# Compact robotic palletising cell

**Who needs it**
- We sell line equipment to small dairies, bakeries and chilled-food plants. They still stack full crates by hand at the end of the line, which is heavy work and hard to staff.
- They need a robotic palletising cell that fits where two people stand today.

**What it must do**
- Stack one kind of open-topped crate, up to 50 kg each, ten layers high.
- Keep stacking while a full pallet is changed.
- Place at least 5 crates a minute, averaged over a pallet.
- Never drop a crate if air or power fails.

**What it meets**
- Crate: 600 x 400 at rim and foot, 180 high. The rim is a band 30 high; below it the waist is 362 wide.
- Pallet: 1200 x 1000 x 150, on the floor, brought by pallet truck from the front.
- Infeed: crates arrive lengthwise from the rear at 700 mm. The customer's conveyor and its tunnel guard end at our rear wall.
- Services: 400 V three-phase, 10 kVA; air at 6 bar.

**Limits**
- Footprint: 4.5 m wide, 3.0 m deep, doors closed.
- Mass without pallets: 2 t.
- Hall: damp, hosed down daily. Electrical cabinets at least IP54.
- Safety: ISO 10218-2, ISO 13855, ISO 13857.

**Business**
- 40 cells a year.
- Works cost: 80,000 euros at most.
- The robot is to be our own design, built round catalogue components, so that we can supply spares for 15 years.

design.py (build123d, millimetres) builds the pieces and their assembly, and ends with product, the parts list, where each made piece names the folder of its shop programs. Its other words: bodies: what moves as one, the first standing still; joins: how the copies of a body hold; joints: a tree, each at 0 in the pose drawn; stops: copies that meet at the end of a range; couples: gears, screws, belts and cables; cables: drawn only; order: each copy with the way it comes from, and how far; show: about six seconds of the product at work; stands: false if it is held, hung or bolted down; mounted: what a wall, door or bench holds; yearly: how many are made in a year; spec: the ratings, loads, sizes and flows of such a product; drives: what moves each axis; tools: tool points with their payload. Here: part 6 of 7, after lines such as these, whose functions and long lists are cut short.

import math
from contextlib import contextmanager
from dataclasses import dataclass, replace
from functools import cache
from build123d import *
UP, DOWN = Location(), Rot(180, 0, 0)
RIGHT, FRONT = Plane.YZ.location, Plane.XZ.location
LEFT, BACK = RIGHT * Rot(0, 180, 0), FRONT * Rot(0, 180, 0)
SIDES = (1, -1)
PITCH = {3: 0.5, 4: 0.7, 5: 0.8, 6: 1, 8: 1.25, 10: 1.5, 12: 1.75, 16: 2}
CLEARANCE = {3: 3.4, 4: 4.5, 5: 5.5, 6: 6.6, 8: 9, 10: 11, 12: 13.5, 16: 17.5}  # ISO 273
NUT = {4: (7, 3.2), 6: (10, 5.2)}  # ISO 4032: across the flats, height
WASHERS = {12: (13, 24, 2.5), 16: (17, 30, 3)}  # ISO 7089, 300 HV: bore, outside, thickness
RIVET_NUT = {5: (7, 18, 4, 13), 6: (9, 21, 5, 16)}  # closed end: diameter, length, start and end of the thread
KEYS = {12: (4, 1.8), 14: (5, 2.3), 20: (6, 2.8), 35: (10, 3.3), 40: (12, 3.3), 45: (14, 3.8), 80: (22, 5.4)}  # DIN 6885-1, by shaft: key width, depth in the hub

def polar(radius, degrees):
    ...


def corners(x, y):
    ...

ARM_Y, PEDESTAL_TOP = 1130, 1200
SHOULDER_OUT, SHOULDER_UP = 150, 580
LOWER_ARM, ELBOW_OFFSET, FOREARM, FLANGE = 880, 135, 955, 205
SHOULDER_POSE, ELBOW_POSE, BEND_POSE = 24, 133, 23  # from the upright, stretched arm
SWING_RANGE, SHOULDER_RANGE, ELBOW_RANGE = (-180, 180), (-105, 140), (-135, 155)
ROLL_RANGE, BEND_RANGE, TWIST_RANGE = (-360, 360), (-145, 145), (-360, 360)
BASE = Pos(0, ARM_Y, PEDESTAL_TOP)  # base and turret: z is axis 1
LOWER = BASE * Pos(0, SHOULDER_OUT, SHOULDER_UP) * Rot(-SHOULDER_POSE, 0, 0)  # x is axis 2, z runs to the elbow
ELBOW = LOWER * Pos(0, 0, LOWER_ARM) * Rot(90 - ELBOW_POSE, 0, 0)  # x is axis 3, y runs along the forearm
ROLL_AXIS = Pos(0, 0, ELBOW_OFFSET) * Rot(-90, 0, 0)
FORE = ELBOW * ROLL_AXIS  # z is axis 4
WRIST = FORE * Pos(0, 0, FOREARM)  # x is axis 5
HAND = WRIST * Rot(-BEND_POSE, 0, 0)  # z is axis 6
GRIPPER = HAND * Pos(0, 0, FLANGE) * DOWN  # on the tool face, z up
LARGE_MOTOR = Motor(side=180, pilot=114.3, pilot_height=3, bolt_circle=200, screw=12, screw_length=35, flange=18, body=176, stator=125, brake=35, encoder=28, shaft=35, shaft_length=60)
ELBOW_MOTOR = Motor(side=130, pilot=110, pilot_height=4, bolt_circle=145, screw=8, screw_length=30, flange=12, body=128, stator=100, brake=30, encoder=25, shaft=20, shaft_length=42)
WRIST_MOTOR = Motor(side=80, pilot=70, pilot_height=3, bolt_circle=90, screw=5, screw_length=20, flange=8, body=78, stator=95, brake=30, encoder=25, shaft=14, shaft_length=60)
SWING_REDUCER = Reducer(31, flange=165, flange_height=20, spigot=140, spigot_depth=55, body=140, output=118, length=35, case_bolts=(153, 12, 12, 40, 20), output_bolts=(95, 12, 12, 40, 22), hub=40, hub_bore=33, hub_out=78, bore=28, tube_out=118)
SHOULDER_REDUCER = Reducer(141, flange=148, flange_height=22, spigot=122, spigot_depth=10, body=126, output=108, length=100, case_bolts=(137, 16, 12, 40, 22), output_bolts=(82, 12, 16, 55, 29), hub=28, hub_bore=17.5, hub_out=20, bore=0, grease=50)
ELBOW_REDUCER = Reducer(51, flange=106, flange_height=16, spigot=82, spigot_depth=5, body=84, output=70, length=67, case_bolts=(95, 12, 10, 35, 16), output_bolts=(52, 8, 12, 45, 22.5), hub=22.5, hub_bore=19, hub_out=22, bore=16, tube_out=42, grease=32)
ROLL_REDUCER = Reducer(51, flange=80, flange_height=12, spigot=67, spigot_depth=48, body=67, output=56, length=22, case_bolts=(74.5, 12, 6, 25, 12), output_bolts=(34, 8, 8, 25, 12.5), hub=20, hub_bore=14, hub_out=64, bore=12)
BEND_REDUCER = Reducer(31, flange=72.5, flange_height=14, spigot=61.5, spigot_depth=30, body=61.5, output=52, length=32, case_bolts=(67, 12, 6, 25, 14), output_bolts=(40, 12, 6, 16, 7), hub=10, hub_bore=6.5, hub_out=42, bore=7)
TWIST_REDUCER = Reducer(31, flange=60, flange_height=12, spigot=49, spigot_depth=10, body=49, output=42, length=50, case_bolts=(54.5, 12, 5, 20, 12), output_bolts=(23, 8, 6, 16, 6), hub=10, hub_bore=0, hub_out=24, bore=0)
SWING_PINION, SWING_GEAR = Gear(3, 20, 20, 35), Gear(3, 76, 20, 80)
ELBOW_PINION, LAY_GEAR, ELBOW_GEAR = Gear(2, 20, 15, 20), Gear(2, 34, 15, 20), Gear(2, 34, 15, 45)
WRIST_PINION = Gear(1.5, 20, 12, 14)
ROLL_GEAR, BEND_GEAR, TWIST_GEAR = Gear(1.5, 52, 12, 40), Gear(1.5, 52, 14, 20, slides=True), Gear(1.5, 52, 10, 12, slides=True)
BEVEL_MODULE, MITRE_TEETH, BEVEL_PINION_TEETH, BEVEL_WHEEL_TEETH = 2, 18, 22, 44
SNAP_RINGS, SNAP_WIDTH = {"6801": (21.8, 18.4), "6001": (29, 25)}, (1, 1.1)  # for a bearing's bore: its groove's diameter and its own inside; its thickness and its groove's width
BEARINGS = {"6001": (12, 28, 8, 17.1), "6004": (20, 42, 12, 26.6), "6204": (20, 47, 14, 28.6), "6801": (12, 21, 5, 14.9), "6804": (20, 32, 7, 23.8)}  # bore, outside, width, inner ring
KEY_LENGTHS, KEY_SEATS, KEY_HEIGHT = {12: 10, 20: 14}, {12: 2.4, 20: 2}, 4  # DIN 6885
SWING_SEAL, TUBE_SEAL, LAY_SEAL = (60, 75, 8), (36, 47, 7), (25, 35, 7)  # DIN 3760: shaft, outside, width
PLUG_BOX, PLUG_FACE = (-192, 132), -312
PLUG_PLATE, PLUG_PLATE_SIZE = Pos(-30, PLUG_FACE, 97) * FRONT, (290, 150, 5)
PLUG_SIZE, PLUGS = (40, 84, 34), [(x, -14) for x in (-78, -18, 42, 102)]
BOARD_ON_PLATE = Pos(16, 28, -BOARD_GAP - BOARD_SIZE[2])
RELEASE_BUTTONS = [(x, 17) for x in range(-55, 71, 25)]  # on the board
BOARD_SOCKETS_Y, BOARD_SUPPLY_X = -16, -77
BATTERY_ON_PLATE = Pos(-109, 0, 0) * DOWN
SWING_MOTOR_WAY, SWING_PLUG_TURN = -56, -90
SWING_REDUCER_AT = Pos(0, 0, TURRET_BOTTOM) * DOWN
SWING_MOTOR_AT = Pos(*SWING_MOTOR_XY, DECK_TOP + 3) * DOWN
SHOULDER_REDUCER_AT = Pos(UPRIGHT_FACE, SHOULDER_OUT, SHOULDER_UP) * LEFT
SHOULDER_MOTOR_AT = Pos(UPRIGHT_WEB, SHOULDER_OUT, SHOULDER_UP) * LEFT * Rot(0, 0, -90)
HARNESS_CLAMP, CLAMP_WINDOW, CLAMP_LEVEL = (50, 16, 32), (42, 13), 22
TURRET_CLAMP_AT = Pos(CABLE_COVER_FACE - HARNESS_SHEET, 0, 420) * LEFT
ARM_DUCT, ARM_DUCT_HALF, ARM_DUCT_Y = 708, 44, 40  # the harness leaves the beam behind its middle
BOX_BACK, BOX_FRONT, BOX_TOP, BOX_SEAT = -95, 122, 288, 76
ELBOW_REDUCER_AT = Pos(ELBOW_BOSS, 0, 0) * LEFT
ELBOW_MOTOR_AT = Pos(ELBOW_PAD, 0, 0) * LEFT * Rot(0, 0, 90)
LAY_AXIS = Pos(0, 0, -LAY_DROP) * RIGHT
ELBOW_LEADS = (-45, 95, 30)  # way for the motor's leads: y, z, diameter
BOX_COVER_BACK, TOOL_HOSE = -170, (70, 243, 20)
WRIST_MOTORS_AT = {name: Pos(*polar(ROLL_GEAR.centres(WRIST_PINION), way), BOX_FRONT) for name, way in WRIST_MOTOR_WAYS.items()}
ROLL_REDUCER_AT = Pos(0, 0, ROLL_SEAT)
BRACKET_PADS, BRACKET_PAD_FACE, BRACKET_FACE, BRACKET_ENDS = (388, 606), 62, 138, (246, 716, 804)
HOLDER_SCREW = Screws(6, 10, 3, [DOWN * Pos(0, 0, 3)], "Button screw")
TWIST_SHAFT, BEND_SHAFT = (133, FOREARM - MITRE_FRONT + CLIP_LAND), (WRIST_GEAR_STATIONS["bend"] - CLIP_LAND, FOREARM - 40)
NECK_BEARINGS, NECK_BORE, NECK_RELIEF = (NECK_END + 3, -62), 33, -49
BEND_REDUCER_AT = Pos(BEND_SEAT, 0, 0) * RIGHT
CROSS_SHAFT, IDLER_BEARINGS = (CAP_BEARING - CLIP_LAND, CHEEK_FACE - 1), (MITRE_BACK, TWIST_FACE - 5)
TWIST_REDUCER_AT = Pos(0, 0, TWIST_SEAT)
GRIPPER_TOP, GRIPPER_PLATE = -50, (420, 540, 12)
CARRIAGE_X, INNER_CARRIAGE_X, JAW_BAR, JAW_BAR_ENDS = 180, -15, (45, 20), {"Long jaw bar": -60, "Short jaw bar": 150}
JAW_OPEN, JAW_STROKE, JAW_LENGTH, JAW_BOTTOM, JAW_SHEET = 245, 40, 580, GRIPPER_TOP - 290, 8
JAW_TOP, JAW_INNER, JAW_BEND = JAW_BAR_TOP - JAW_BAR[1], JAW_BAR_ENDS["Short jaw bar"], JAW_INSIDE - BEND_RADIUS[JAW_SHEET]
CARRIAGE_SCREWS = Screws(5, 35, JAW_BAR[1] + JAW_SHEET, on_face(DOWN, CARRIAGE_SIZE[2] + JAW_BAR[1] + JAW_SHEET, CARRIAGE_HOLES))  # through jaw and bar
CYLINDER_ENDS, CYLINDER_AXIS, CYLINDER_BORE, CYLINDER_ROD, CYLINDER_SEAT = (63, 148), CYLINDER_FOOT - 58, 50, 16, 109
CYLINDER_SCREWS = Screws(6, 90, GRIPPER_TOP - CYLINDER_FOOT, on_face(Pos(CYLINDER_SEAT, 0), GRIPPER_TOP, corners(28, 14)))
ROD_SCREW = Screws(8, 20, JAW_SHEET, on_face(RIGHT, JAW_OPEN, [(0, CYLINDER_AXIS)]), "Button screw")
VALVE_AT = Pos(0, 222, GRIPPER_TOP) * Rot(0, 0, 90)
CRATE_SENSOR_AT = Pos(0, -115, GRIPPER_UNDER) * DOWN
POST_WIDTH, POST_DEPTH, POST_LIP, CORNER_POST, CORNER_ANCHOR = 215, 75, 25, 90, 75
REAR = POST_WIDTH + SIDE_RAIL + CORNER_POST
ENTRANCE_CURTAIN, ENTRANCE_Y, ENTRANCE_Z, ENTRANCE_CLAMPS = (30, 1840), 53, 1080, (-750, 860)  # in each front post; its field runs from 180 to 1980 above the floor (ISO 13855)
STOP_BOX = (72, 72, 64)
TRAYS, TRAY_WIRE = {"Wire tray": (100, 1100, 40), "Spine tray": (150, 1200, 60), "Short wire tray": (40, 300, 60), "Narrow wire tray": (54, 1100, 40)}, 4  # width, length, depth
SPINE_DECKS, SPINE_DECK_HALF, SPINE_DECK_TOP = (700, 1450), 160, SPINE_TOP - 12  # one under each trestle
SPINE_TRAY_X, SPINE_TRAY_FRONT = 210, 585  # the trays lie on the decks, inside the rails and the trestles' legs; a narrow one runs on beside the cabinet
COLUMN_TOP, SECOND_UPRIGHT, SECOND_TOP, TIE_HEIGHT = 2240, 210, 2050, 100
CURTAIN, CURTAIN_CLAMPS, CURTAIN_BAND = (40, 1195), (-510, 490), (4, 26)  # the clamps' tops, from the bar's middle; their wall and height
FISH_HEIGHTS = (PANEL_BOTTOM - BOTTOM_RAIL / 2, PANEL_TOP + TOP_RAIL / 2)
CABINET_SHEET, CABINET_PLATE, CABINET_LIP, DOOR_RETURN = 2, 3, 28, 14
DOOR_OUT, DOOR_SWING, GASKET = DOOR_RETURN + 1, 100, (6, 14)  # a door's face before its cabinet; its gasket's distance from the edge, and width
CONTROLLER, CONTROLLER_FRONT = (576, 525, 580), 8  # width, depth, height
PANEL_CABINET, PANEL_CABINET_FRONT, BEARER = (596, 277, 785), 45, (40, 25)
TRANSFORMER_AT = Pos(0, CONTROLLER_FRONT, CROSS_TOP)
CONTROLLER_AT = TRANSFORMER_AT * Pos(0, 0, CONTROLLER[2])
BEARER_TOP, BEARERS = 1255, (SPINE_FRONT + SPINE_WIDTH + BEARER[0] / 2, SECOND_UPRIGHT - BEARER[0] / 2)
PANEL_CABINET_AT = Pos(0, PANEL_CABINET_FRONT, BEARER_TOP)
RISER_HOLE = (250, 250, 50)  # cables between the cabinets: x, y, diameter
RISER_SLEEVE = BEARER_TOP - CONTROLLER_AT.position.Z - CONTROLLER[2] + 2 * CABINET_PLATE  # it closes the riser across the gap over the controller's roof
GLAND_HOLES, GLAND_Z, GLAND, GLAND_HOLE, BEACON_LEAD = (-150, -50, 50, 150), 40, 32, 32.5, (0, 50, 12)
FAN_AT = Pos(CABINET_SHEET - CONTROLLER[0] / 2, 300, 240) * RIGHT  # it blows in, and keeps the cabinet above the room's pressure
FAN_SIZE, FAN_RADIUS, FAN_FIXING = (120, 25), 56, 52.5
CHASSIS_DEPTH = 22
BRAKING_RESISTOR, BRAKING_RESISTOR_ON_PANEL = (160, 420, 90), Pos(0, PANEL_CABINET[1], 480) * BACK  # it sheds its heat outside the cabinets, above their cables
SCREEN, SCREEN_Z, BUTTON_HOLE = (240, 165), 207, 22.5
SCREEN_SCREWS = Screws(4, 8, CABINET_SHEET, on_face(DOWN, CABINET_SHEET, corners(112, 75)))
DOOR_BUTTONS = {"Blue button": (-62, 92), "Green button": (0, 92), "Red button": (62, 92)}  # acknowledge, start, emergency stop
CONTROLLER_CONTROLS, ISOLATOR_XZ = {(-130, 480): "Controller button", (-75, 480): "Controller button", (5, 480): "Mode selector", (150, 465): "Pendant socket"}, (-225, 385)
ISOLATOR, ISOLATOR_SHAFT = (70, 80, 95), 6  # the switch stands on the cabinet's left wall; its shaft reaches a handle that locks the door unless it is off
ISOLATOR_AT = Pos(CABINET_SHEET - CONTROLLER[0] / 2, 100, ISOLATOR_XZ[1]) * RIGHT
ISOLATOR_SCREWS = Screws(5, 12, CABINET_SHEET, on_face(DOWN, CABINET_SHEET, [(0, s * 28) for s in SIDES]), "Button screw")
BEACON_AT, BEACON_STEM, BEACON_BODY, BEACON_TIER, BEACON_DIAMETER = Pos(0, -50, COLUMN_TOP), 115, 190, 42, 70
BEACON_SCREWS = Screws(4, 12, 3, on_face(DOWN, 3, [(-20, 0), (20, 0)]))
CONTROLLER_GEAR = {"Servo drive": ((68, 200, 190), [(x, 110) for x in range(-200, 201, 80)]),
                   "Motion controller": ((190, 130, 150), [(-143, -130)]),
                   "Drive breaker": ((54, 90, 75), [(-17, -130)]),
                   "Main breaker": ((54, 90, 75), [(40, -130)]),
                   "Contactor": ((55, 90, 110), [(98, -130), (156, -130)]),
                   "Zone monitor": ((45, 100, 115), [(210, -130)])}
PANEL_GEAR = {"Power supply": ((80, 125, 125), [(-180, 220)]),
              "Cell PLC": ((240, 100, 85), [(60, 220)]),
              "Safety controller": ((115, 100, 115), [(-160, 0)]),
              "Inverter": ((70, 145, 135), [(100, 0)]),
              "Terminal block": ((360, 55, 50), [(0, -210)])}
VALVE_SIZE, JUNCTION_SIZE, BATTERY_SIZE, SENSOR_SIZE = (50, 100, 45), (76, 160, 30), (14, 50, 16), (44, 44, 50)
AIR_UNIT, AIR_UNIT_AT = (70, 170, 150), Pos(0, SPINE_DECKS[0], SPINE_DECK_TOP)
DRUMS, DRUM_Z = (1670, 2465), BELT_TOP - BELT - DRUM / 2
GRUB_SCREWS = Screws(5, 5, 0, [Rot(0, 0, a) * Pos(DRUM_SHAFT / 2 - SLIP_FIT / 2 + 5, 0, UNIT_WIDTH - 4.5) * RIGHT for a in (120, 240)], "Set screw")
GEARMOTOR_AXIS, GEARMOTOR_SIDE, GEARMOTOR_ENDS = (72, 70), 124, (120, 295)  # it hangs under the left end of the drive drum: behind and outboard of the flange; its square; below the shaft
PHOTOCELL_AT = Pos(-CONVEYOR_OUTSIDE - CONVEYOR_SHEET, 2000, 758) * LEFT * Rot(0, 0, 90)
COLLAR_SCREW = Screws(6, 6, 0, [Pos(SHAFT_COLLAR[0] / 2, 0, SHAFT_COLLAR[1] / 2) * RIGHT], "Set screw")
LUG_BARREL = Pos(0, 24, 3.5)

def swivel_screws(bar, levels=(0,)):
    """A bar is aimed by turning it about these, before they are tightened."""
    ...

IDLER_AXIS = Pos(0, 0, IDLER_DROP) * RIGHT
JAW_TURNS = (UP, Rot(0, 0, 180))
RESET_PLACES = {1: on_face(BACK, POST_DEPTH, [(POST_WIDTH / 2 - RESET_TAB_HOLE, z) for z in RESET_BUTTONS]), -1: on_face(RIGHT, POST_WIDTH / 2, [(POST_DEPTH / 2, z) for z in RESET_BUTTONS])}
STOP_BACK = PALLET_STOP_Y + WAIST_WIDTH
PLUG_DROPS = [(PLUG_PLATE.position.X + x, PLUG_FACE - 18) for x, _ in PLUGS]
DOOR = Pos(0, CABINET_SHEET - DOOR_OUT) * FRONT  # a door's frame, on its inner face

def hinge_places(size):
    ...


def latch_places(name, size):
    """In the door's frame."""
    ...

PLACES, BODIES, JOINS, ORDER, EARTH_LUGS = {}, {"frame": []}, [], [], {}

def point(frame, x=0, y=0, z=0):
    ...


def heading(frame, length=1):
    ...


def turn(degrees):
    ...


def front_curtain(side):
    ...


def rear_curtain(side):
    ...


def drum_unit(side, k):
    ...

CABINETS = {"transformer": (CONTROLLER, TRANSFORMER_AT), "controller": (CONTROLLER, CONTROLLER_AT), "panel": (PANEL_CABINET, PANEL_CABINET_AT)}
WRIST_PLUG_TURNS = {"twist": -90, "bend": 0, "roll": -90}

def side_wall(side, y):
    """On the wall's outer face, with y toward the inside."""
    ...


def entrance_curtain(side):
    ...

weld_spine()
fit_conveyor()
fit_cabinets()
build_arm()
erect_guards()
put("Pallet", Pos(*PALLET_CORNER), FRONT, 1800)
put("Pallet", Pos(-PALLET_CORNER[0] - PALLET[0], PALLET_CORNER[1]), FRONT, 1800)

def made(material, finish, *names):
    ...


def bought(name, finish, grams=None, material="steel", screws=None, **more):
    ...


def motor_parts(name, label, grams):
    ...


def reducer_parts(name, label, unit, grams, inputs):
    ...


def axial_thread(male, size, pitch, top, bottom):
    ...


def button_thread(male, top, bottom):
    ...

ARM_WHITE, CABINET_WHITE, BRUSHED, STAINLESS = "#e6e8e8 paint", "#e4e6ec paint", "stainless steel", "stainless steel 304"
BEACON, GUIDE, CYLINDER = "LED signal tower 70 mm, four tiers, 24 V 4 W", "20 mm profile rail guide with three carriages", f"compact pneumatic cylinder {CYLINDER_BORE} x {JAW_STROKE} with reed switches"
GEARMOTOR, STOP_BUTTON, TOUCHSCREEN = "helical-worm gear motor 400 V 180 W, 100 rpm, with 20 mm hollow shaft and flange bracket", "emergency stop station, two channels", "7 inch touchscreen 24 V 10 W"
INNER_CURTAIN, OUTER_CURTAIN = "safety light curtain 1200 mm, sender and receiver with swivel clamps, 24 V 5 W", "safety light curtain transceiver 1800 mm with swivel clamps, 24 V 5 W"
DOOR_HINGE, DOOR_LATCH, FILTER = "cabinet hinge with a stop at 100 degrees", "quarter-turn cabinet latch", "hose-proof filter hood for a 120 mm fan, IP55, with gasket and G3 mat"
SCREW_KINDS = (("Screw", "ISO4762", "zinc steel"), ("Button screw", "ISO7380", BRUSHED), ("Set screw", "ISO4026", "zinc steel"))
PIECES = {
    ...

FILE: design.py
    **made("aluminium 5052-H32", "#84848a paint", "Jaw"),
    **made("aluminium 6061-T6", "#84848a paint", "Jaw lip", "Long jaw bar", "Short jaw bar"),
    **made("FR4", "green plastic", "Release board"),
    **made("aluminium 6061-T6", "aluminium", "Adapter", "Bracket post", "Gripper beam", "Cylinder block", "Gear lid"),
    **made("aluminium 5052-H32", "aluminium", "Gripper plate", "Collar"),
    **made(STAINLESS, BRUSHED, "Neck spacer", "Anchor plate", "Nut plate", "Jack lug", "Hose bracket", "Front post", "Reset post", "Post foot", "Corner post", "Corner foot", "Upright", "Side top rail", "Side bottom rail", "Rear top rail", "Rear bottom rail", "Brace", "Target disc", "Cleat", "Fish plate", "Pallet stop",
           "Spine rail", "Cross member", "Spine cap", "Spine foot", "Spine deck", "Waist rail", "End post", "Guard lug", "Pallet guide", "Trestle", "Skirt", "Mounting plate", "Front upright", "Second upright", "Column tie", "Side plate", "Bearer", "Header", "Beacon shelf",
           "Curtain bracket", "Receiver bracket", "Trestle shoe", "Guide stay", "Conveyor side", "Conveyor bed", "Conveyor leg", "Crate stop", "Side guide", "Drum tube", "Drum disc", "Drive shaft", "Tail shaft"),
    **made(STAINLESS, BRUSHED, "Panel stile", "Hatch stile", "Panel rail"),
    **made("steel DC01", CABINET_WHITE, "Controller shell", "Controller side", "Controller floor", "Controller roof", "Controller chassis", "Controller door", "Transformer door", "Panel shell", "Panel floor", "Panel roof", "Panel chassis", "Panel door", "Controller sill", "Panel sill", "Cabinet foot"),

    **motor_parts("Main", "AC servo motor 400 V 4.4 kW, 28 N m, 70 N m at 45 A peak, to 4300 rpm", (13500, 5200, 3300, 500)),
    **motor_parts("Elbow", "AC servo motor 400 V 2.4 kW, 11.5 N m, to 4500 rpm", (6000, 2100, 1600, 300)),
    **motor_parts("Wrist", "AC servo motor 400 V 1 kW, 3.2 N m, to 5000 rpm, long shaft", (2100, 750, 600, 150)),
    **reducer_parts("Swing", "hollow 1960 N m", SWING_REDUCER, (16000, 22000, 1200, 70, 1300), ["Swing input"]),
    **reducer_parts("Shoulder", "3700 N m", SHOULDER_REDUCER, (15000, 24000, 1200, 60, 1300), ["Shoulder input"]),
    **reducer_parts("Elbow", "hollow 1370 N m", ELBOW_REDUCER, (5000, 6500, 330, 30, 280), ["Elbow input"]),
    **reducer_parts("Roll", "hollow 340 N m", ROLL_REDUCER, (2800, 3400, 300, 20, 350), ["Roll input"]),
    **reducer_parts("Bend", "hollow 340 N m", BEND_REDUCER, (1900, 2700, 130, 12, 130), ["Bend input"]),
    **reducer_parts("Twist", "200 N m", TWIST_REDUCER, (1100, 1900, 90, 10, 160), ["Twist input"]),
    "Mitre gear": bought("hardened mitre gear, module 2, 18 teeth, bore ground", "steel", 60),
    "Bevel pinion": bought("hardened bevel pinion, module 2, 22 teeth, bores and groove ground", "steel", 90),
    "Bevel wheel": bought("hardened bevel wheel, module 2, 44 teeth, bore ground", "steel", 380),
    **{f"Bearing {number} {which} ring": {"bought": f"BEARING {number}"} for number in BEARINGS for which in ("inner", "outer")},
    **{f"Key {KEYS[shaft][0]}x{KEY_HEIGHT}": bought(f"parallel key DIN 6885 {KEYS[shaft][0]} x {KEY_HEIGHT} x {length}", "steel") for shaft, length in KEY_LENGTHS.items()},
    "Circlip": bought("circlip DIN 471 12 x 1", "blackened steel", material="spring steel", flexible=True),
    "Large circlip": bought("circlip DIN 471 20 x 1.2", "blackened steel", material="spring steel", flexible=True),
    **{f"Snap ring {BEARINGS[number][1]}": bought(f"snap ring for a bore of {BEARINGS[number][1]}", "blackened steel", material="spring steel", flexible=True) for number in SNAP_RINGS},
    "Shim": bought("shim ring DIN 988 12 x 18 x 1", "steel"),
    "Lay shim": bought("support ring DIN 988 20 x 28 x 2", "steel"),
    **{f"Washer M{size}": {"bought": f"ISO7089 M{size}"} for size in WASHERS},
    **{name: bought("radial shaft seal DIN 3760 {} x {} x {}".format(*size), "black rubber", material="rubber NBR") for name, size in (("Swing seal", SWING_SEAL), ("Tube seal", TUBE_SEAL), ("Lay seal", LAY_SEAL))},
    "Diamond pin": bought("hardened and ground diamond locating pin, head 12 x 20, shank 8 x 18", "steel"),
    "Harness clamp": bought("split cable clamp with rubber insert", "black plastic", 25, "plastic"),
    "Hose holder": bought("hose holder 24 with M6 foot", "#1f7a3c plastic", 20, "plastic", HOLDER_SCREW),
    "Jaw pad": bought("nitrile rubber strip 25 x 2", "#3c3c42 rubber", material="rubber NBR"),
    "Shaft collar": bought("shaft collar DIN 705 A 20", "steel", screws=COLLAR_SCREW),
    "End washer": bought("heavy washer DIN 6340 8.4", BRUSHED, material=STAINLESS),
    **{f"Rivet nut M{size}": bought(f"closed-end rivet nut M{size}", BRUSHED, material=STAINLESS, threads=axial_thread(False, size, PITCH[size], -start, -end)) for size, (_, _, start, end) in RIVET_NUT.items()},
    **{f"Nut M{size}": {"bought": f"ISO4032 M{size}"} for size in NUT},
    "Earth stud": {"bought": "STUD M6x15"},
    "Earth lug": bought("ring terminal M6 for 6 mm2", "tin", material="copper"),
    "Gland": bought("cable gland M32 x 1.5 with gripping insert", "grey plastic", material="plastic", threads=axial_thread(True, GLAND, 1.5, 0, -10)),
    "Gland nut": bought("lock nut M32 x 1.5", "grey plastic", material="plastic", threads=axial_thread(False, GLAND, 1.5, 0, 6)),
    "Release plunger": bought("sealing push plunger 6", "light grey rubber", material="rubber"),
    "Dowel 8x16": {"bought": "ISO2338 8x16"},
    "Diamond pin 8x16": bought("hardened and ground diamond locating pin, head 8 x 8, shank 8 x 8", "steel"),
    "Dowel 12x40": {"bought": "ISO2338 12x40"},
    **{f"{use} grommet": bought(f"cable grommet {size}", "light grey rubber", material="rubber") for use, size in (("Hose", TOOL_HOSE[2]), ("Riser", RISER_HOLE[2]), ("Lead", BEACON_LEAD[2]))},
    "Riser sleeve": bought(f"sleeve grommet {RISER_HOLE[2]} x {RISER_SLEEVE:g}", "light grey rubber", material="rubber"),
    **{name: bought(f"blind grommet {size}", "light grey rubber", material="rubber") for name, size in (("Blind grommet", GLAND), ("Floor plug", RISER_HOLE[2]), ("Wall plug", CLEARANCE[ISOLATOR_SCREWS.size]))},
    "Clinch nut": {"bought": "CLINCH M5"},
    "Standoff": {"bought": "STANDOFF M3x16"},
    "Plug": bought("keyed modular connector 500 V 70 A, with power, signal or air inserts", ARM_WHITE, 320, "aluminium"),
    "Encoder battery": bought("encoder back-up battery pack 3.6 V", "blue plastic", 30, "plastic"),
    "Harness junction": bought("harness junction with keyed sockets", "black plastic", 250, "plastic"),
    "Guide rail": bought(GUIDE, "steel", 930),
    "Carriage": bought(GUIDE, "blackened steel", 320, screws=CARRIAGE_SCREWS),
    "Cylinder barrel": bought(CYLINDER, "aluminium", 750, "aluminium", CYLINDER_SCREWS),
    "Cylinder rod": bought(CYLINDER, "chrome", 240, screws=ROD_SCREW),
    "Valve block": bought("block of two 5/2 solenoid valves with check valves, 24 V 2 x 1 W", "dark grey plastic", 380, "aluminium"),
    "Panel mesh": bought("welded wire mesh 20 x 100 x 2.5, 638 x 1818", BRUSHED, 3100, STAINLESS),
    "Hatch mesh": bought("welded wire mesh 20 x 100 x 2.5, 638 x 902", BRUSHED, 1550, STAINLESS),
    **{name: bought(f"wire cable tray {width} x {depth} x {length}", BRUSHED, material=STAINLESS) for name, (width, length, depth) in TRAYS.items()},
    "Tray clip": bought("hold-down clip for a wire tray, M6", BRUSHED, material=STAINLESS),
    "Pallet": bought("wooden pallet 1200 x 1000", "#b9a284 paint", 25000, "pine", prop=True),
    **{name: bought(INNER_CURTAIN, "#c9c83c paint", 1700, "aluminium") for name in ("Curtain sender", "Curtain receiver")},
    "Curtain window": bought(INNER_CURTAIN, "#e0903c plastic", 40, "plastic"),
    "Curtain clamp": bought(INNER_CURTAIN, "#70746c paint", 70, "aluminium", swivel_screws(CURTAIN)),
    "Entrance curtain": bought(OUTER_CURTAIN, "#70746c paint", 1890, "aluminium"),
    "Entrance window": bought(OUTER_CURTAIN, "black plastic", 35, "plastic"),
    "Entrance clamp": bought(OUTER_CURTAIN, "#70746c paint", 60, "aluminium", swivel_screws(ENTRANCE_CURTAIN)),
    "Curtain reflector": bought("reflector strip for a light curtain, 1800 mm", BRUSHED, 650, "aluminium"),
    "Air service unit": bought("air service unit 6 bar: filter, regulator, pressure switch and 24 V dump valve", "grey plastic", 900, "aluminium"),
    "Main breaker": bought("three-pole circuit breaker 400 V 25 A, curve D", "white plastic", 380, "plastic"),
    "Bay sensor": bought("approach sensor for a pallet truck, 24 V 1 W", "grey plastic", 150, "plastic"),
    "Pallet sensor": bought("photocell with background suppression, 24 V 1 W", "dark grey plastic", 120, "plastic"),
    "Photocell": bought("diffuse photocell 24 V 1 W", "dark grey plastic", 120, "plastic"),
    "Stop box": bought(STOP_BUTTON, "yellow plastic", 170, "plastic"),
    "Stop mushroom": bought(STOP_BUTTON, "red plastic", 25, "plastic"),
    **{f"{colour} button": bought(f"{colour.lower()} push button 22 mm 24 V", f"{colour.lower()} plastic", 35, "plastic", threads=button_thread(True, 0, -16)) for colour in ("Blue", "Green", "Black")},
    "Red button": bought("emergency stop button 22 mm, latching 30 mm mushroom, two positive-break contacts", "red plastic", 55, "plastic", threads=button_thread(True, 0, -16)),
    "Mode selector": bought("key switch 22 mm, automatic and teach, two channels", "white plastic", 60, "plastic", threads=button_thread(True, 0, -16)),
    "Pendant socket": bought("teach pendant socket 22 mm with bridging plug: two channels each for stop and enabling switch", "white plastic", 70, "plastic", threads=button_thread(True, 0, -16)),
    "Controller button": bought("white push button 22 mm 24 V", "white plastic", 35, "plastic", threads=button_thread(True, 0, -16)),
    "Isolator": bought("isolator switch 400 V 32 A, with extension shaft", "grey plastic", 260, "plastic", ISOLATOR_SCREWS),
    "Isolator handle": bought("door-coupling handle with interlock", "white plastic", 110, "plastic", threads=button_thread(True, 0, -DOOR_OUT - 9)),
    **{name: bought(DOOR_HINGE, CABINET_WHITE, material="mild steel S235") for name in ("Hinge leaf", "Hinge knuckle")},
    "Latch body": bought(DOOR_LATCH, CABINET_WHITE, material="zinc", threads=button_thread(True, 6, 0)),
    "Latch cam": bought(DOOR_LATCH, CABINET_WHITE),
    "Latch bezel": bought("bezel nut M22 x 1", CABINET_WHITE, material="zinc", threads=button_thread(False, 0, 6)),
    **{name: bought("EPDM foam sealing strip 14 x 18", "dark grey rubber", material="foam") for name in ("Controller gasket", "Panel gasket")},
    "Packer": bought("spacer washer 6.6 x 18 x 4", BRUSHED, material=STAINLESS),
    **{f"Flange screw M6x{length}": bought(f"flanged button screw ISO 7380-2 M6 x {length}", BRUSHED, material=STAINLESS, threads=axial_thread(True, 6, PITCH[6], 0, -length)) for length in (16, 20)},
    "Drive breaker": bought("three-pole motor-protection breaker 400 V, set to 11 A", "white plastic", 350, "plastic"),
    "Zone monitor": bought("two-channel safe position and speed monitor for six axes, 24 V 10 W", "yellow plastic", 450, "plastic"),
    "Button nut": bought("ring nut M22 x 1", "black plastic", 4, "plastic", threads=button_thread(False, 0, 6)),
    "Touchscreen": bought(TOUCHSCREEN, "black plastic", 850, "plastic", SCREEN_SCREWS),
    "Screen glass": bought(TOUCHSCREEN, "#9cc4d8 plastic", 40, "glass"),
    "Beacon foot": bought(BEACON, "#d8d8d8 paint", 350, "aluminium", BEACON_SCREWS),
    **{f"{colour} beacon tier": bought(BEACON, f"{colour.lower()} plastic", 60, "plastic") for colour in ("Blue", "Green", "Yellow", "Red")},
    "Beacon cap": bought(BEACON, "white plastic", 20, "plastic"),
    "Transformer": bought("three-phase isolating transformer 400 V 10 kVA, loss 350 W, with thermal cut-out", "dark grey paint", 62000),
    "Fan": bought("fan 24 V 6 W", "black plastic", 200, "plastic"),
    "Filter hood": bought(FILTER, CABINET_WHITE, 650, STAINLESS),
    "Filter mat": bought(FILTER, "white plastic", 10, "foam"),
    "Servo drive": bought("servo drive 400 V 50 A peak, with safe torque off and safe brake control", "dark grey plastic", 2800, "aluminium"),
    "Braking resistor": bought("braking resistor 33 ohm 800 W in a touch guard, IP65, with thermal switch", "zinc steel", 4500),
    "Motion controller": bought("six-axis motion controller 24 V 40 W", "grey plastic", 2400, "aluminium"),
    "Contactor": bought("safety contactor 400 V 32 A, coil 24 V", "grey plastic", 550, "plastic"),
    "Power supply": bought("power supply 400 V to 24 V 20 A, with fuse", "aluminium", 1200, "aluminium"),
    "Cell PLC": bought("PLC with network switch and I/O, 24 V 25 W", "dark grey plastic", 900, "plastic"),
    "Safety controller": bought("two-channel safety controller 24 V 8 W", "yellow plastic", 500, "plastic"),
    "Inverter": bought("frequency inverter 400 V 370 W, with safe torque off", "black plastic", 900, "plastic"),
    "Terminal block": bought("terminal rail with circuit breakers and earth terminals", "grey plastic", 800, "plastic"),
    "Gearmotor case": bought(GEARMOTOR, "grey paint", 8800, "aluminium"),
    "Gearmotor output": bought(GEARMOTOR, "steel", 250),
    "Bearing housing": bought("bracket bearing unit UCFB 204", BRUSHED, 450, STAINLESS),
    "Bearing insert": bought("bracket bearing unit UCFB 204", "steel", 100, screws=GRUB_SCREWS),
    "Belt": bought("laced conveyor belt 450 x 3", "#1c2fa0 rubber", 3100, "rubber"),
    **{name: {"bought": f"{standard} {name.split()[-1]}", "finish": finish} for kind, standard, finish in SCREW_KINDS for name in PLACES if name.startswith(f"{kind} M")},
}


def hinge(name, on, moves, frame, limits=None, pose=0):
    """About the frame's z."""
    return {"name": name, "type": "hinge", "on": on, "moves": moves, "at": point(frame), "axis": heading(frame), **({"range": [v - pose for v in limits]} if limits else {})}


def spindle(name, on, frame):
    return hinge(name, on, name, frame)


def door_joints():
    for name, (size, at) in CABINETS.items():
        latches = {f"{name} latch {k}": at * DOOR * place for k, place in enumerate(latch_places(name, size), 1)}
        yield {**hinge(f"{name} door", "frame", f"{name} door", at * hinge_places(size)[0], (0, DOOR_SWING)), "after": dict.fromkeys(latches, 90), "holds_by": "hand"}
        for latch, place in latches.items():
            yield {**hinge(latch, f"{name} door", latch, place, (0, 90)), "holds_by": [BODIES[latch][0], BODIES[latch][0].replace("cam", "body")]}

# The ranges are the arm's own. In the cell the zone monitor, which is independent of the motion controller, keeps arm, gripper and crate off the column,
# the pedestal and the guards, and ends the bend where the gripper would meet the forearm. Axes 1 to 3 have tapped seats for stops, where a site asks for them.
JOINTS = [
    hinge("swing", "frame", "turret", BASE * SWING_REDUCER_AT * DOWN, SWING_RANGE),
    hinge("shoulder", "turret", "lower arm", BASE * SHOULDER_REDUCER_AT, SHOULDER_RANGE, SHOULDER_POSE),
    hinge("elbow", "lower arm", "elbow", ELBOW * ELBOW_REDUCER_AT, ELBOW_RANGE, ELBOW_POSE),
    hinge("roll", "elbow", "forearm", FORE * ROLL_REDUCER_AT, ROLL_RANGE),
    hinge("bend", "forearm", "hand", WRIST * LEFT, BEND_RANGE, BEND_POSE),
    hinge("twist", "hand", "flange", HAND * Pos(0, 0, FLANGE), TWIST_RANGE),
    *({"name": jaw, "type": "slide", "on": "flange", "moves": jaw, "at": point(GRIPPER * half, CARRIAGE_X, 0, CYLINDER_AXIS), "axis": heading(half * LEFT), "range": [0, JAW_STROKE]} for jaw, half in zip(("right jaw", "left jaw"), JAW_TURNS)),
    hinge("infeed", "frame", "drive drum", Pos(0, DRUMS[0], DRUM_Z) * RIGHT),
    spindle("tail drum", "frame", Pos(0, DRUMS[1], DRUM_Z) * RIGHT),
    spindle("swing input", "turret", BASE * SWING_REDUCER_AT),
    spindle("swing rotor", "turret", BASE * SWING_MOTOR_AT),
    spindle("shoulder rotor", "turret", BASE * SHOULDER_MOTOR_AT),
    spindle("elbow input", "elbow", ELBOW * ELBOW_REDUCER_AT * DOWN),
    spindle("lay shaft", "elbow", ELBOW * LAY_AXIS),
    spindle("elbow rotor", "elbow", ELBOW * ELBOW_MOTOR_AT * DOWN),
    spindle("roll input", "elbow", FORE * ROLL_REDUCER_AT),
    *(spindle(f"{name} rotor", "elbow", FORE * at) for name, at in WRIST_MOTORS_AT.items()),
    spindle("bend input", "forearm", WRIST * BEND_REDUCER_AT),
    spindle("bend shaft", "forearm", WRIST * Pos(0, 0, NECK_BEARINGS[1])),
    spindle("twist input", "hand", HAND * TWIST_REDUCER_AT),
    spindle("idler", "hand", HAND * IDLER_AXIS * Pos(0, 0, IDLER_BEARINGS[1])),
    spindle("cross shaft", "hand", WRIST * RIGHT),
    spindle("twist shaft", "elbow", FORE * Pos(0, 0, TWIST_SHAFT[0])),
    *door_joints(),
]


def couple(follows, drive, ratio, follower, driver, **more):
    return {"follows": follows, "drive": drive, "ratio": ratio, "between": [follower, driver], **more}


WRIST_STAGE = -ROLL_GEAR.teeth / WRIST_PINION.teeth
# The wrist is a differential: the bend shaft also turns once with each turn of roll, and the twist shaft once with each turn of roll and of bend.
# Each couple names only its main drive
COUPLES = [
    couple("swing input", "swing", SWING_REDUCER.ratio, "Swing input-1", "Swing reducer output-1", unit=True),
    couple("swing rotor", "swing input", -SWING_GEAR.teeth / SWING_PINION.teeth, "Swing pinion-1", "Swing gear-1"),
    couple("shoulder rotor", "shoulder", SHOULDER_REDUCER.ratio, "Shoulder input-1", "Shoulder reducer output-1", unit=True),
    couple("elbow input", "elbow", ELBOW_REDUCER.ratio, "Elbow input-1", "Elbow reducer output-1", unit=True),
    couple("lay shaft", "elbow input", -ELBOW_GEAR.teeth / ELBOW_PINION.teeth, "Elbow pinion-1", "Elbow gear-1"),
    couple("elbow rotor", "lay shaft", -LAY_GEAR.teeth / ELBOW_PINION.teeth, "Elbow pinion-2", "Lay gear-1"),
    couple("roll input", "roll", ROLL_REDUCER.ratio, "Roll input-1", "Roll reducer output-1", unit=True),
    couple("roll rotor", "roll input", WRIST_STAGE, "Wrist pinion-3", "Roll gear-1"),
    couple("bend input", "bend", BEND_REDUCER.ratio, "Bend input-1", "Bend reducer output-1", unit=True),
    couple("bend shaft", "bend input", BEVEL_WHEEL_TEETH / BEVEL_PINION_TEETH, "Bevel pinion-1", "Bevel wheel-1"),
    couple("bend rotor", "bend shaft", WRIST_STAGE, "Wrist pinion-2", "Bend gear-1"),
    couple("twist input", "twist", TWIST_REDUCER.ratio, "Twist input-1", "Twist reducer output-1", unit=True),
    couple("idler", "twist input", -1, "Mitre gear-3", "Mitre gear-4"),
    couple("cross shaft", "idler", -1, "Cheek gear-1", "Cheek gear-2"),
    couple("twist shaft", "cross shaft", -1, "Mitre gear-1", "Mitre gear-2"),
    couple("twist rotor", "twist shaft", WRIST_STAGE, "Wrist pinion-1", "Twist gear-1"),
    {"follows": "tail drum", "drive": "infeed", "between": ["Drum tube-2", "Drum tube-1"], "belt": "Belt-1"},
]


def servo(joint, name, number, rated, peak, speed, **more):
    return {"joint": joint, "by": [f"{name} motor stator-{number}", f"{name} motor rotor-{number}"], "rated": rated, "peak": peak, "speed": speed, "brake": True, **more}


# Rated torque is the motor's times the ratio and the gears' efficiency, or the reducer's rating where that is less.
# Peak torque is the limit set in the drive, which the joint's screws carry by friction: at the elbow 8 x 70 kN on hard washers hold 4400 N m.
# Top speed is reached at part torque: a motor gives its full torque up to 1500 rpm all day, and above that only while it accelerates.
DRIVES = [
    servo("swing", "Main", 1, 1960, 4900, 180),  # 28 N m, 118:1
    servo("shoulder", "Main", 2, 3350, 8400, 180),  # 28 N m, 141:1
    servo("elbow", "Elbow", 1, 1350, 3400, 160),  # 11.5 N m, 147:1
    servo("roll", "Wrist", 3, 336, 672, 185),  # 3.2 N m, 133:1
    servo("bend", "Wrist", 2, 336, 672, 165, **{"with": "roll"}),  # 3.2 N m, 161:1
    servo("twist", "Wrist", 1, 194, 388, 280, **{"with": "bend"}),  # 3.2 N m, 81:1; it also turns with roll
    *({"joint": jaw, "by": [f"Cylinder barrel-{k}", f"Cylinder rod-{k}"], "rated": 1050, "peak": 1170, "speed": 250} for k, jaw in enumerate(("right jaw", "left jaw"), 1)),  # closing and opening at 6 bar
    {"joint": "infeed", "by": ["Gearmotor case-1", "Gearmotor output-1"], "rated": 12, "peak": 24, "speed": 600},
]

# ---------------------------------------------------------------- cables and hoses

CABLE_BEND = 3.2  # radius in diameters
POWER, SIGNAL, AIR, EARTH = "black rubber", "grey rubber", "#c9ccd0 plastic", "#7fae2a plastic"


def run(body, frame, *spots):
    return [(body, (frame * Pos(*spot)).position) for spot in spots]


def fixed(*spots):
    return run("frame", UP, *spots)


def cable(d, finish, *runs):
    """Straight from corner to corner, and bent round each."""
    stations = [station for one in runs for station in one]
    ways = [(b - a).normalized() for (_, a), (_, b) in zip(stations, stations[1:])]
    through = [(*stations[0], ways[0])]
    for (body, corner), a, b in zip(stations[1:], ways, ways[1:]):
        reach = CABLE_BEND * d * math.tan(math.radians(a.get_angle(b)) / 2)
        through += [(body, corner - a * reach, a), (body, corner + b * reach, b)] if reach > 0.5 else [(body, corner, a)]
    through.append((*stations[-1], ways[-1]))
    return {"d": d, "finish": finish, "through": [[body, [round(v, 1) for v in spot], [round(v, 3) for v in way]] for body, spot, way in through]}


def terminal(name, k=0, dx=0, dz=0):
    """A place in the terminal field of a unit on a chassis."""
    depth = {**CONTROLLER_GEAR, **PANEL_GEAR}[name][0][2]
    return point(PLACES[name][k], dx, dz, depth - 2)


def link(d, finish, start, end, lane, *between):
    """Inside the cabinets: out to a plane y = lane, across it, and in again."""
    return cable(d, finish, fixed(start, (start[0], lane, start[2]), *between, (end[0], between[-1][1] if between else lane, end[2]), end))


def riser(dx, dy, *levels):
    return [(RISER_HOLE[0] + dx, RISER_HOLE[1] + dy, z) for z in levels]


MAINS_FORK = (RISER_HOLE[0], 400, 300)  # where the earth core leaves the mains cable


def door_lead(name, d, k, spot, level, end):
    """From a device on a door to the hinges' side, and through a hanging loop that lets the door swing."""
    at = CABINETS[name][1]
    x, y, z = point(at * DOOR, *spot, CABINET_SHEET - 34)
    lane, top = y + 24 + (d + 1) * k, at.position.Z + level
    return cable(d, SIGNAL, run(f"{name} door", UP, (x, y, z), (x, lane, z), (x, lane, top), (190, lane, top)), fixed((190, lane, top - 150), (235, lane, top - 150), (235, lane, top), (235, lane + 60, top), (end[0], lane + 60, end[2]), end))


def cabinet_wiring():
    roof = CONTROLLER_AT.position.Z
    isolator = [point(CONTROLLER_AT * ISOLATOR_AT, ISOLATOR[0] / 2, dz, 60) for dz in (-18, 18)]
    gland, windings = point(TRANSFORMER_AT, GLAND_HOLES[3], CONTROLLER[1], GLAND_Z), point(TRANSFORMER_AT, 0, 270, 300)
    up, down = (BEARER_TOP - 80, BEARER_TOP + 60), (roof + 70, roof - 60)
    yield cable(14, POWER, fixed((gland[0], REAR + 60, 7), (gland[0], REAR - 40, 7), (gland[0], REAR - 130, 90), (gland[0], 700, 90), (gland[0], 600, gland[2]), (gland[0], 420, gland[2]), (*MAINS_FORK[:2], 220), MAINS_FORK, (*MAINS_FORK[:2], 380), *riser(0, -14, 520, 760), (isolator[0][0] + 60, 236, isolator[0][2] - 40), (isolator[0][0], 200, isolator[0][2]), isolator[0]))
    yield link(10, POWER, isolator[1], terminal("Main breaker", 0, 0, 18), 215)
    yield link(10, POWER, terminal("Main breaker", 0, 6, -18), terminal("Contactor", 0, 8, 18), 335)
    yield link(10, POWER, terminal("Contactor", 0, -8, -18), terminal("Contactor", 1, 8, -18), 360)
    for start, dx, x in ((terminal("Contactor", 1, 0, 18), 12, 125), (terminal("Drive breaker", 0, 0, -18), -12, 90)):
        yield cable(10, POWER, fixed(start, (start[0], 258, start[2]), *riser(dx, 8, *down), (x, windings[1], windings[2] + 90), (x, *windings[1:])))
    yield link(10, POWER, terminal("Drive breaker", 0, 0, 18), terminal("Servo drive", 5, 10, 0), 270)
    start = terminal("Motion controller", 0, -25, -28)
    yield cable(4, SIGNAL, fixed(start, (start[0], 240, start[2]), *riser(0, 2, *down), (50, windings[1], windings[2] + 60), (50, *windings[1:])))
    # The stop circuit: both channels run in each of these cables.
    yield link(6, SIGNAL, terminal("Zone monitor", 0, 0, -20), terminal("Safety controller", 0, 0, 20), 280, *riser(-10, 12, *up), (210, 150, 1500))
    yield link(5, SIGNAL, terminal("Zone monitor", 0, -6, 0), terminal("Motion controller", 0, 45, 12), 320)
    yield link(5, SIGNAL, terminal("Zone monitor", 0, 6, 20), terminal("Servo drive", 5, 10, 20), 296)
    for k in range(5):
        yield link(5, SIGNAL, terminal("Servo drive", k + 1, 10, 42 + 12 * (k % 2)), terminal("Servo drive", k, 10, 42 + 12 * (k % 2)), 300)
    yield link(5, SIGNAL, terminal("Safety controller", 0, 20, 0), terminal("Inverter", 0, 0, 0), 130)
    for k in range(5):
        yield link(10, POWER, terminal("Servo drive", k + 1, -8, 50 - 20 * (k % 2)), terminal("Servo drive", k, -8, 50 - 20 * (k % 2)), 285)
        yield link(8, POWER, terminal("Servo drive", k + 1, -10, 8 - 20 * (k % 2)), terminal("Servo drive", k, -10, 8 - 20 * (k % 2)), 285)  # the DC link
    start, (x, _, z) = terminal("Servo drive", 4, 14, -50), point(CONTROLLER_AT, GLAND_HOLES[3] + 5.5, 0, GLAND_Z)
    resistor = point(PLACES["Braking resistor"][0], 0, -BRAKING_RESISTOR[1] / 2, BRAKING_RESISTOR[2] / 2)
    yield cable(9, POWER, fixed(start, (start[0], 215, start[2]), (x, 215, z), (x, 590, z), (x, 590, 1400), (*resistor[:2], 1400), resistor))
    for k in range(6):
        yield link(5, SIGNAL, terminal("Servo drive", k, 12, -25), terminal("Motion controller", 0, 18 * k - 55, 25), 300 - 7 * (k % 2))
    yield link(8, POWER, terminal("Main breaker", 0, -8, -18), terminal("Terminal block", 0, 95), 150, *riser(0, -14, *up), (200, 200, 1400))
    yield link(6, SIGNAL, terminal("Motion controller", 0, 55, 0), terminal("Cell PLC", 0, 60, -15), 240, *riser(-12, 0, *up), (250, 130, 1500))
    yield link(6, SIGNAL, terminal("Motion controller", 0, 55, -20), terminal("Power supply", 0, 10, -20), 228, *riser(0, 0, *up), (240, 120, 1500))
    for k in range(2):
        yield link(5, SIGNAL, terminal("Contactor", k, 10, 0), terminal("Safety controller", 0, 20 - 15 * k, -20), 268, *riser(12, 10 * k - 2, *up), (230 - 10 * k, 140, 1500))
    for d, finish, start, end, lane in ((8, POWER, terminal("Terminal block", 0, -95), terminal("Power supply", 0, -15, -20), 110), (8, POWER, terminal("Terminal block", 0, 70), terminal("Inverter", 0, -10, -30), 120),
                                        (5, SIGNAL, terminal("Power supply", 0, 10, 20), terminal("Cell PLC", 0, -60, 20), 150), (5, SIGNAL, terminal("Power supply", 0, 10, 0), terminal("Safety controller", 0, -20, 20), 150),
                                        (5, SIGNAL, terminal("Cell PLC", 0, 40, -15), terminal("Inverter", 0, 0, 30), 140), (8, SIGNAL, terminal("Cell PLC", 0, -30, -15), terminal("Terminal block", 0, 0), 180),
                                        (8, SIGNAL, terminal("Safety controller", 0, -20, -20), terminal("Terminal block", 0, -60), 150), (8, POWER, terminal("Inverter", 0, 10, -30), terminal("Terminal block", 0, 45), 132)):
        yield link(d, finish, start, end, lane)
    for k, (piece, spot) in enumerate(reversed({"Touchscreen": (0, SCREEN_Z), **DOOR_BUTTONS}.items())):
        yield door_lead("panel", 5, k, spot, 400, terminal("Safety controller", 0, 20, 20) if piece == "Red button" else terminal("Cell PLC", 0, 10 * k - 15, 0))
    for k, (spot, piece) in enumerate(CONTROLLER_CONTROLS.items()):
        yield door_lead("controller", 4, k, spot, 400, terminal("Motion controller", 0, 15 * k - 50, -5) if piece == "Controller button" else terminal("Zone monitor", 0, 7, 15 * k - 40))
    for k, at in enumerate((CONTROLLER_AT, TRANSFORMER_AT)):
        start, fan = terminal("Motion controller", 0, 15 * k - 55, -28), point(at * FAN_AT, z=FAN_SIZE[1])
        yield cable(4, SIGNAL, fixed(start, (start[0], fan[1] - 30 * k, start[2]), *([*riser(-8, -3, *down), (fan[0] + 30, fan[1], fan[2] + 140)] if k else []), (fan[0] + 30, *fan[1:]), fan))
    start, top = terminal("Cell PLC", 0, -60, 0), PANEL_CABINET_AT.position.Y + BEACON_LEAD[1]
    yield cable(6, SIGNAL, fixed(start, (0, top, start[2]), (0, top, COLUMN_TOP - 150), point(BEACON_AT, z=-70), point(BEACON_AT)))


def from_lug(name, k=0):
    """Out of a ring terminal's barrel, and away from the sheet."""
    return [point(EARTH_LUGS[name][k] * LUG_BARREL, 0, y, z) for y, z in ((0, 0), (16, 0), (16, 50))]


def earth_wiring():
    roof, rail = CONTROLLER_AT.position.Z, [terminal("Terminal block", 0, x, -10) for x in (80, 60)]
    for name, (_, at) in CABINETS.items():
        yield cable(4, EARTH, run(f"{name} door", UP, *from_lug((name, "door"))), fixed(point(at, 255, 60, 270), point(at, 255, 110, 270), *from_lug(name)[::-1]))
    star = point(TRANSFORMER_AT, 165, 255, 300)
    yield cable(4, EARTH, fixed(star, (*star[:2], star[2] + 40), (225, 170, star[2] + 40), *from_lug("transformer", 3)[::-1]))
    yield cable(4, EARTH, fixed(MAINS_FORK, *from_lug("transformer", 2)[::-1]))
    yield cable(4, EARTH, fixed(*from_lug("transformer", 1), *riser(8, -3, roof - 60, roof + 70), *from_lug("controller", 1)[::-1]))
    yield cable(4, EARTH, fixed(*from_lug("controller", 2), *riser(-6, 12, BEARER_TOP - 80, BEARER_TOP + 60), (rail[0][0], 200, rail[0][2]), rail[0]))
    yield cable(4, EARTH, fixed(*from_lug("panel", 1), (rail[1][0], 200, rail[1][2]), rail[1]))


def field_wiring():
    """From the terminal rail out through the panel's glands, down behind the controller and along the spine in its trays."""
    drop, laid, tray_end = SPINE_TRAY_FRONT + 30, SPINE_DECK_TOP + 9, SPINE_TRAY_FRONT + TRAYS["Spine tray"][1] + 20

    def lead(gland, k, level=None):
        dx, dz = polar(8, 60 * k)
        x, z, lane = GLAND_HOLES[gland] + dx, BEARER_TOP + GLAND_Z + dz, math.copysign((172 if gland in (0, 3) else 220) + 8 * k, GLAND_HOLES[gland])
        y = PANEL_CABINET_FRONT + PANEL_CABINET[1] - CABINET_SHEET - CHASSIS_DEPTH - 25 + dz
        start = [(x, y, PLACES["Terminal block"][0].position.Z - PANEL_GEAR["Terminal block"][0][1] / 2), (x, y, z), (x, 350, z)]
        return start + ([(lane, drop, z), (lane, drop, level)] if level else []), lane

    def into_tray(x, end):
        """Over the pallet stop, and down into the tray on the side rail."""
        return [(x, 1600, 168), (x, 1400, FISH_HEIGHTS[0]), (x, end, FISH_HEIGHTS[0])]

    for s, gland in ((1, 3), (-1, 0)):
        start, _ = lead(gland, 0)
        sender = point(front_curtain(s), 0, 0, -CURTAIN[1] / 2)
        yield cable(5, SIGNAL, fixed(*start[:-1], (start[-1][0], 450, start[-1][2]), (s * 320, 450, start[-1][2]), (s * 320, 450, 715), (sender[0], 450, 715), (*sender[:2], 715), sender))
        start, lane = lead(gland, 1, laid)
        receiver = point(rear_curtain(s), s * CURTAIN[0] / 2, 0, -460)
        yield cable(5, SIGNAL, fixed(*start, (lane, tray_end, laid), (lane, tray_end + 50, 85), (lane, 2250, 85), (s * 318, 2250, 85), (s * 318, receiver[1], 85), (s * 318, *receiver[1:]), receiver))
        start, lane = lead(gland, 2, 210)
        sensor = point(PLACES["Bay sensor"][s < 0], -s * SENSOR_SIZE[0] / 2, 12, 25)
        yield cable(5, SIGNAL, fixed(*start, (s * 312, drop, 210), (s * 312, 550, laid), (s * 312, 265, laid), (s * 312, 215, sensor[2]), (s * 312, *sensor[1:]), sensor))
        start, lane = lead(gland, 3, laid)
        box = PLACES["Stop box"][s < 0].position
        yield cable(5, SIGNAL, fixed(*start, (lane, STOP_BACK + 4, laid), (s * 290, STOP_BACK + 4, laid), (s * 320, STOP_BACK + 4, 140), (s * 1800, STOP_BACK + 4, 140), (s * 1908, STOP_BACK + 4, 168), *into_tray(s * 1908, box.Y + 22), (s * 1908, box.Y + 22, 220),
                                     (s * 1950, box.Y + 22, 320), (s * 1950, box.Y + 22, box.Z - STOP_BOX[1] / 2)))

    def to_post(s, gland, k, x, y):
        """Behind the pallet stop, along the side rail and into the front post."""
        start, lane = lead(gland, k, laid)
        return [*start, (lane, y, laid), (s * 290, y, laid), (s * 320, y, 140), (s * 1800, y, 140), (s * x, y, 168), *into_tray(s * x, x - 1780)]

    for s, gland in ((1, 2), (-1, 1)):
        foot = point(entrance_curtain(s), 0, 0, -ENTRANCE_CURTAIN[1] / 2)
        yield cable(5, SIGNAL, fixed(*to_post(s, gland, 0, 1885, STOP_BACK + 16), (foot[0], 105, 100), (*foot[:2], 100), foot))
        start, lane = lead(gland, 4, laid)
        eye = point(PLACES["Pallet sensor"][s < 0], z=SENSOR_SIZE[2] - 2)
        yield cable(5, SIGNAL, fixed(*start, *((x, STOP_BACK + 24, z) for x, z in ((lane, laid), (s * 290, laid), (s * 320, 140), (s * 450, 140))), (s * 450, eye[1] + 50, 140), (eye[0], eye[1] + 50, eye[2]), eye))
        start, _ = lead(gland, 3)
        lug = from_lug(("frame", s))
        yield cable(4, EARTH, fixed(*start, (s * 314, *start[-1][1:]), (s * 314, *lug[2][1:]), *lug[1::-1]))
    for s, gland in ((1, 3), (-1, 0)):
        low, high = (point(side_wall(s, POST_WIDTH / 2) * place, z=-28) for place in RESET_PLACES[s])
        yield cable(5, SIGNAL, fixed(*to_post(s, gland, 4, 1893, STOP_BACK + 10), (s * 1955, 113, 130), (s * 1955, low[1], 130), (*low[:2], 220), (*low[:2], low[2] - 9)))
        yield cable(4, SIGNAL, fixed((*low[:2], low[2] + 9), (*high[:2], high[2] - 9)))
    port = point(AIR_UNIT_AT, AIR_UNIT[0] / 2, -30, 100)
    start, lane = lead(2, 1, port[2])
    yield cable(5, SIGNAL, fixed(*start, (lane, *port[1:]), port))
    start, lane = lead(0, 5, laid)
    eye = point(PHOTOCELL_AT, z=SENSOR_SIZE[2] - 2)
    yield cable(5, SIGNAL, fixed(*start, (lane, tray_end, laid), (lane, tray_end + 50, 85), (lane, eye[1], 85), (eye[0] - 25, eye[1], 85), (eye[0] - 25, *eye[1:]), eye))
    start, lane = lead(1, 5, laid)
    motor = point(drum_unit(-1, 0), GEARMOTOR_AXIS[0] - GEARMOTOR_SIDE / 2 - 22, GEARMOTOR_ENDS[1] - 25, GEARMOTOR_AXIS[1])
    yield cable(8, POWER, fixed(*start, (lane, motor[1], laid), (lane, motor[1], 220), (*motor[:2], 300), motor))


def arm_feed():
    """From the controller, under the pedestal and up to the plugs on the base."""
    level, foot = CONTROLLER_AT.position.Z + GLAND_Z, PEDESTAL_TOP + PLUG_PLATE.position.Z + PLUGS[0][1] - PLUG_SIZE[1] / 2
    leads = [(10, terminal("Servo drive", k, 0, -50), k, 0, 0) for k in range(2)]
    leads += [(7, terminal("Servo drive", k + 2, 0, -50), 2, *spot) for k, spot in enumerate(corners(3.8, 3.8))]
    leads += [(9, terminal("Motion controller", 0, 30, -30), 3, -4.5, 0)]
    for d, start, plug, dx, dy in leads:
        gland, (x, y) = GLAND_HOLES[plug] + dx, PLUG_DROPS[plug]
        yield cable(d, POWER, fixed(start, (start[0], 275, start[2]), (gland, 275, level + dy), (gland, 600, level + dy), (x + dx, 700, level + dy), (x + dx, ARM_Y + y - dy, level + dy), (x + dx, ARM_Y + y - dy, foot)))
    x, y = PLUG_DROPS[3]
    inlet, outlet = (point(AIR_UNIT_AT, 0, -s * AIR_UNIT[1] / 2, 120) for s in SIDES)
    yield cable(8, AIR, fixed((0, REAR + 60, 4), (0, REAR - 40, 4), (0, REAR - 130, 90), (0, 1800, 90), (-70, 1680, SPINE_DECK_TOP + 8), (-70, 570, SPINE_DECK_TOP + 8), (-70, 570, inlet[2]), (0, 570, inlet[2]), inlet))
    yield cable(8, AIR, fixed(outlet, (0, 830, outlet[2]), (x + 5, 830, outlet[2]), (x + 5, 830, 400), (x + 5, ARM_Y + y, 520), (x + 5, ARM_Y + y, foot)))


def beside(line, offset):
    """The corners of a line that runs so far to the right of another."""
    spots = [Vector(*p) for p in line]
    ways = [(b - a).normalized() for a, b in zip(spots, spots[1:])]
    for k, here in enumerate(spots):
        a, b = ways[max(k - 1, 0)], ways[min(k, len(ways) - 1)]
        yield tuple(here + Vector(a.Y + b.Y, -a.X - b.X) * (offset / (1 + a.dot(b))))[:2]


# The harness is of torsion cable, good for 180 degrees a metre each way, and is held only at the base's plugs, at a clamp on each side of axis 2 and at the elbow's junction.
# Axis 1 has a loose coil in the base and 1.2 m or more for its 180 degrees each way; axis 2 has a spiral under the cable cover and 1 m for 123; axis 3 has 1.3 m for 145.
BASE_COIL = range(-45, 226, 45)
SHOULDER_SPIRAL = [(0, 358), (0, 465), *((SHOULDER_OUT + y, SHOULDER_UP + z) for y, z in (polar(74, a) for a in (160, 112, 66, 20))), (220, 490), (165, 445), (SHOULDER_OUT - 100 * math.tan(math.radians(SHOULDER_POSE)), SHOULDER_UP - 100), (SHOULDER_OUT, SHOULDER_UP)]

def arm_harness():
    def through_base(plug, dx, z, x, y, coil):
        start = PLUG_DROPS[plug][0] + dx
        return run("frame", BASE, (start, PLUG_FACE - PLUG_PLATE_SIZE[2], z), (start, -240, z), *((*polar(coil, a), z) for a in BASE_COIL), (x, y, z))

    def socket(motor, at, across):
        return point(at, 0.3 * motor.body + 13, across, motor.encoder / 2 - motor.length)

    for d, finish, plug, dx, x, y, across, coil in ((10, POWER, 0, 0, 11, -16, -4, 108), (6, SIGNAL, 3, -6, 20, -8, 11, 134)):
        end = socket(LARGE_MOTOR, SWING_MOTOR_AT * turn(SWING_PLUG_TURN), across)
        yield cable(d, finish, through_base(plug, dx, 60, x, y, coil), run("turret", BASE, (x, y, end[2]), (end[0], y, end[2]), end))
    for d, finish, plug, dx, x, y, across, coil in ((10, POWER, 1, 0, 11, 14, -8, 122), (6, SIGNAL, 3, 6, 19, 4, 9, 144)):
        end = socket(LARGE_MOTOR, SHOULDER_MOTOR_AT, across)
        yield cable(d, finish, through_base(plug, dx, 60, x, y, coil), run("turret", BASE, (x, y, 366), (110, y + 10, 366), (*end[:2], 410), end))
    # The trunks lie side by side in the turret and the lower arm, and two by two in the elbow's tube.
    for d, finish, plug, dx, row, (y, u), lane in ((8, POWER, 2, -6, -15, (-7, -7), -24), (11, POWER, 2, 6, -5, (-6, 6), -8), (8, SIGNAL, 3, -6, 6, (7, 7), 8), (8, AIR, 3, 6, 15, (7, -7), 22)):
        clamped = TURRET_CLAMP_AT.position.X - CLAMP_LEVEL
        spiral = [(x, *spot) for x, spot in zip((clamped, clamped, *[-240] * 8), beside(SHOULDER_SPIRAL, row))]
        yield cable(d, finish, through_base(plug, dx, 78, 0, row, 126 + 1.2 * row), run("turret", BASE, (0, row, 358), *spiral[:-1]), run("turret", LOWER, (-244, row, 0)),
                    run("lower arm", LOWER, (-172, row, 0), (-172, row, 120), (-161.5, row, 143), (-161.5, row, 215), (-123, row, 420), (-123, row + ARM_DUCT_Y, 739), (-235, row + ARM_DUCT_Y, 739), (-235, y, LOWER_ARM + u)),
                    run("elbow", LOWER, (lane, y, LOWER_ARM + u)), run("elbow", ELBOW, (lane, -58, 70), (lane, -58, 125), (lane, BOX_BACK, 125)))
    for d, finish, k in ((7, POWER, 0), (5, SIGNAL, 1)):
        ends = {name: socket(WRIST_MOTOR, ROLL_AXIS * at * turn(WRIST_PLUG_TURNS[name]), 12 * k - 6) for name, at in WRIST_MOTORS_AT.items()}
        x, y, z = ends["roll"]
        yield cable(d, finish, run("elbow", ELBOW, (x, BOX_BACK, z + 24), (x, y, z + 24), (x, y, z)))
        x, y, z = ends["bend"]
        yield cable(d, finish, run("elbow", ELBOW, (x + 23, BOX_BACK, z), (x + 23, y, z), (x, y, z)))
        x, y, z = ends["twist"]
        yield cable(d, finish, run("elbow", ELBOW, (20 + 12 * k, BOX_BACK, 215), (20 + 12 * k, -78, 215), (x, -50, 215), (x, y, 215), (x, y, z)))
        x, y, z = socket(ELBOW_MOTOR, ELBOW_MOTOR_AT, 16 * k - 8)
        side, level = ELBOW_LEADS[0] + 5 - 10 * k, ELBOW_LEADS[1]
        yield cable(d, finish, run("elbow", ELBOW, (33, BOX_BACK, 107 + 9 * k), (33, side, 107), (85, side, level), (140, side, level), (x, y, level - 14), (x, y, z)))
    y, z, _ = TOOL_HOSE
    # From the elbow to the bracket and from the bracket to the gripper, the tool's hose and cable are coiled, and stretch with roll, bend and twist.
    # They are drawn straight
    for d, finish, s in ((8, AIR, -1), (5, SIGNAL, 1)):
        level, valve_y = z + 4 * s, VALVE_AT.position.Y
        yield cable(d, finish, run("elbow", ELBOW, (0, BOX_BACK, level), (0, y, level), (150, y, level)), run("forearm", FORE, (128, 20.5 * s, BRACKET_ENDS[0] - 20), (128, 20.5 * s, BRACKET_ENDS[1] - 60), (108, 4 * s - 9, BRACKET_ENDS[2] - 60), (108, 4 * s - 9, BRACKET_ENDS[2] + 15), (150, 4 * s, FOREARM - 60), (150, 4 * s, FOREARM)),
                    run("hand", HAND, (150, 4 * s - 40, 60), (150, 4 * s - 110, 110)), run("flange", GRIPPER, (60, 200 - 4 * s, GRIPPER_TOP + 120), (0, valve_y - 4 * s, GRIPPER_TOP + 100), point(VALVE_AT, -4 * s, 0, VALVE_SIZE[2] - 2)))
    for s in SIDES:
        yield cable(3, SIGNAL, run("flange", GRIPPER, (s * 15, VALVE_AT.position.Y, GRIPPER_TOP), (s * 15, VALVE_AT.position.Y, JAW_TOP), (s * 15, 15, JAW_TOP), (s * CYLINDER_ENDS[0], 15, JAW_TOP)))
        for x, z in ((8, CYLINDER_AXIS + 10), (22, CYLINDER_AXIS - 10)):
            yield cable(6, AIR, run("flange", GRIPPER, (s * x, VALVE_AT.position.Y, GRIPPER_TOP), (s * x, VALVE_AT.position.Y, z), (s * x, 0, z), (s * CYLINDER_ENDS[0], 0, z)))
    eye = point(CRATE_SENSOR_AT, 0, -SENSOR_SIZE[1] / 2, 38)
    yield cable(3, SIGNAL, run("flange", GRIPPER, (0, VALVE_AT.position.Y, GRIPPER_TOP), (0, VALVE_AT.position.Y, eye[2]), eye))
    for k, (socket_x, plug) in enumerate(zip((*(x for x, _ in RELEASE_BUTTONS), BOARD_SUPPLY_X), (0, 1, 2, 2, 2, 2, 3))):
        start, (x, y), depth = point(BOARD_ON_PLATE, socket_x, BOARD_SOCKETS_Y), PLUGS[plug], -32 - 3 * k
        yield cable(3, SIGNAL, run("frame", BASE * PLUG_PLATE, start, (*start[:2], depth), (x + 5, y - 3 * k, depth), (x + 5, y - 3 * k, PLUG_PLATE_SIZE[2])))
    x, y = PLUGS[3]
    for finish, pole in (("red rubber", 3), ("black rubber", -3)):
        start = point(BATTERY_ON_PLATE, 0, -pole, BATTERY_SIZE[2] - 2)
        yield cable(2, finish, run("frame", BASE * PLUG_PLATE, start, (*start[:2], -56), (x - 5, y + pole, -56), (x - 5, y + pole, PLUG_PLATE_SIZE[2])))
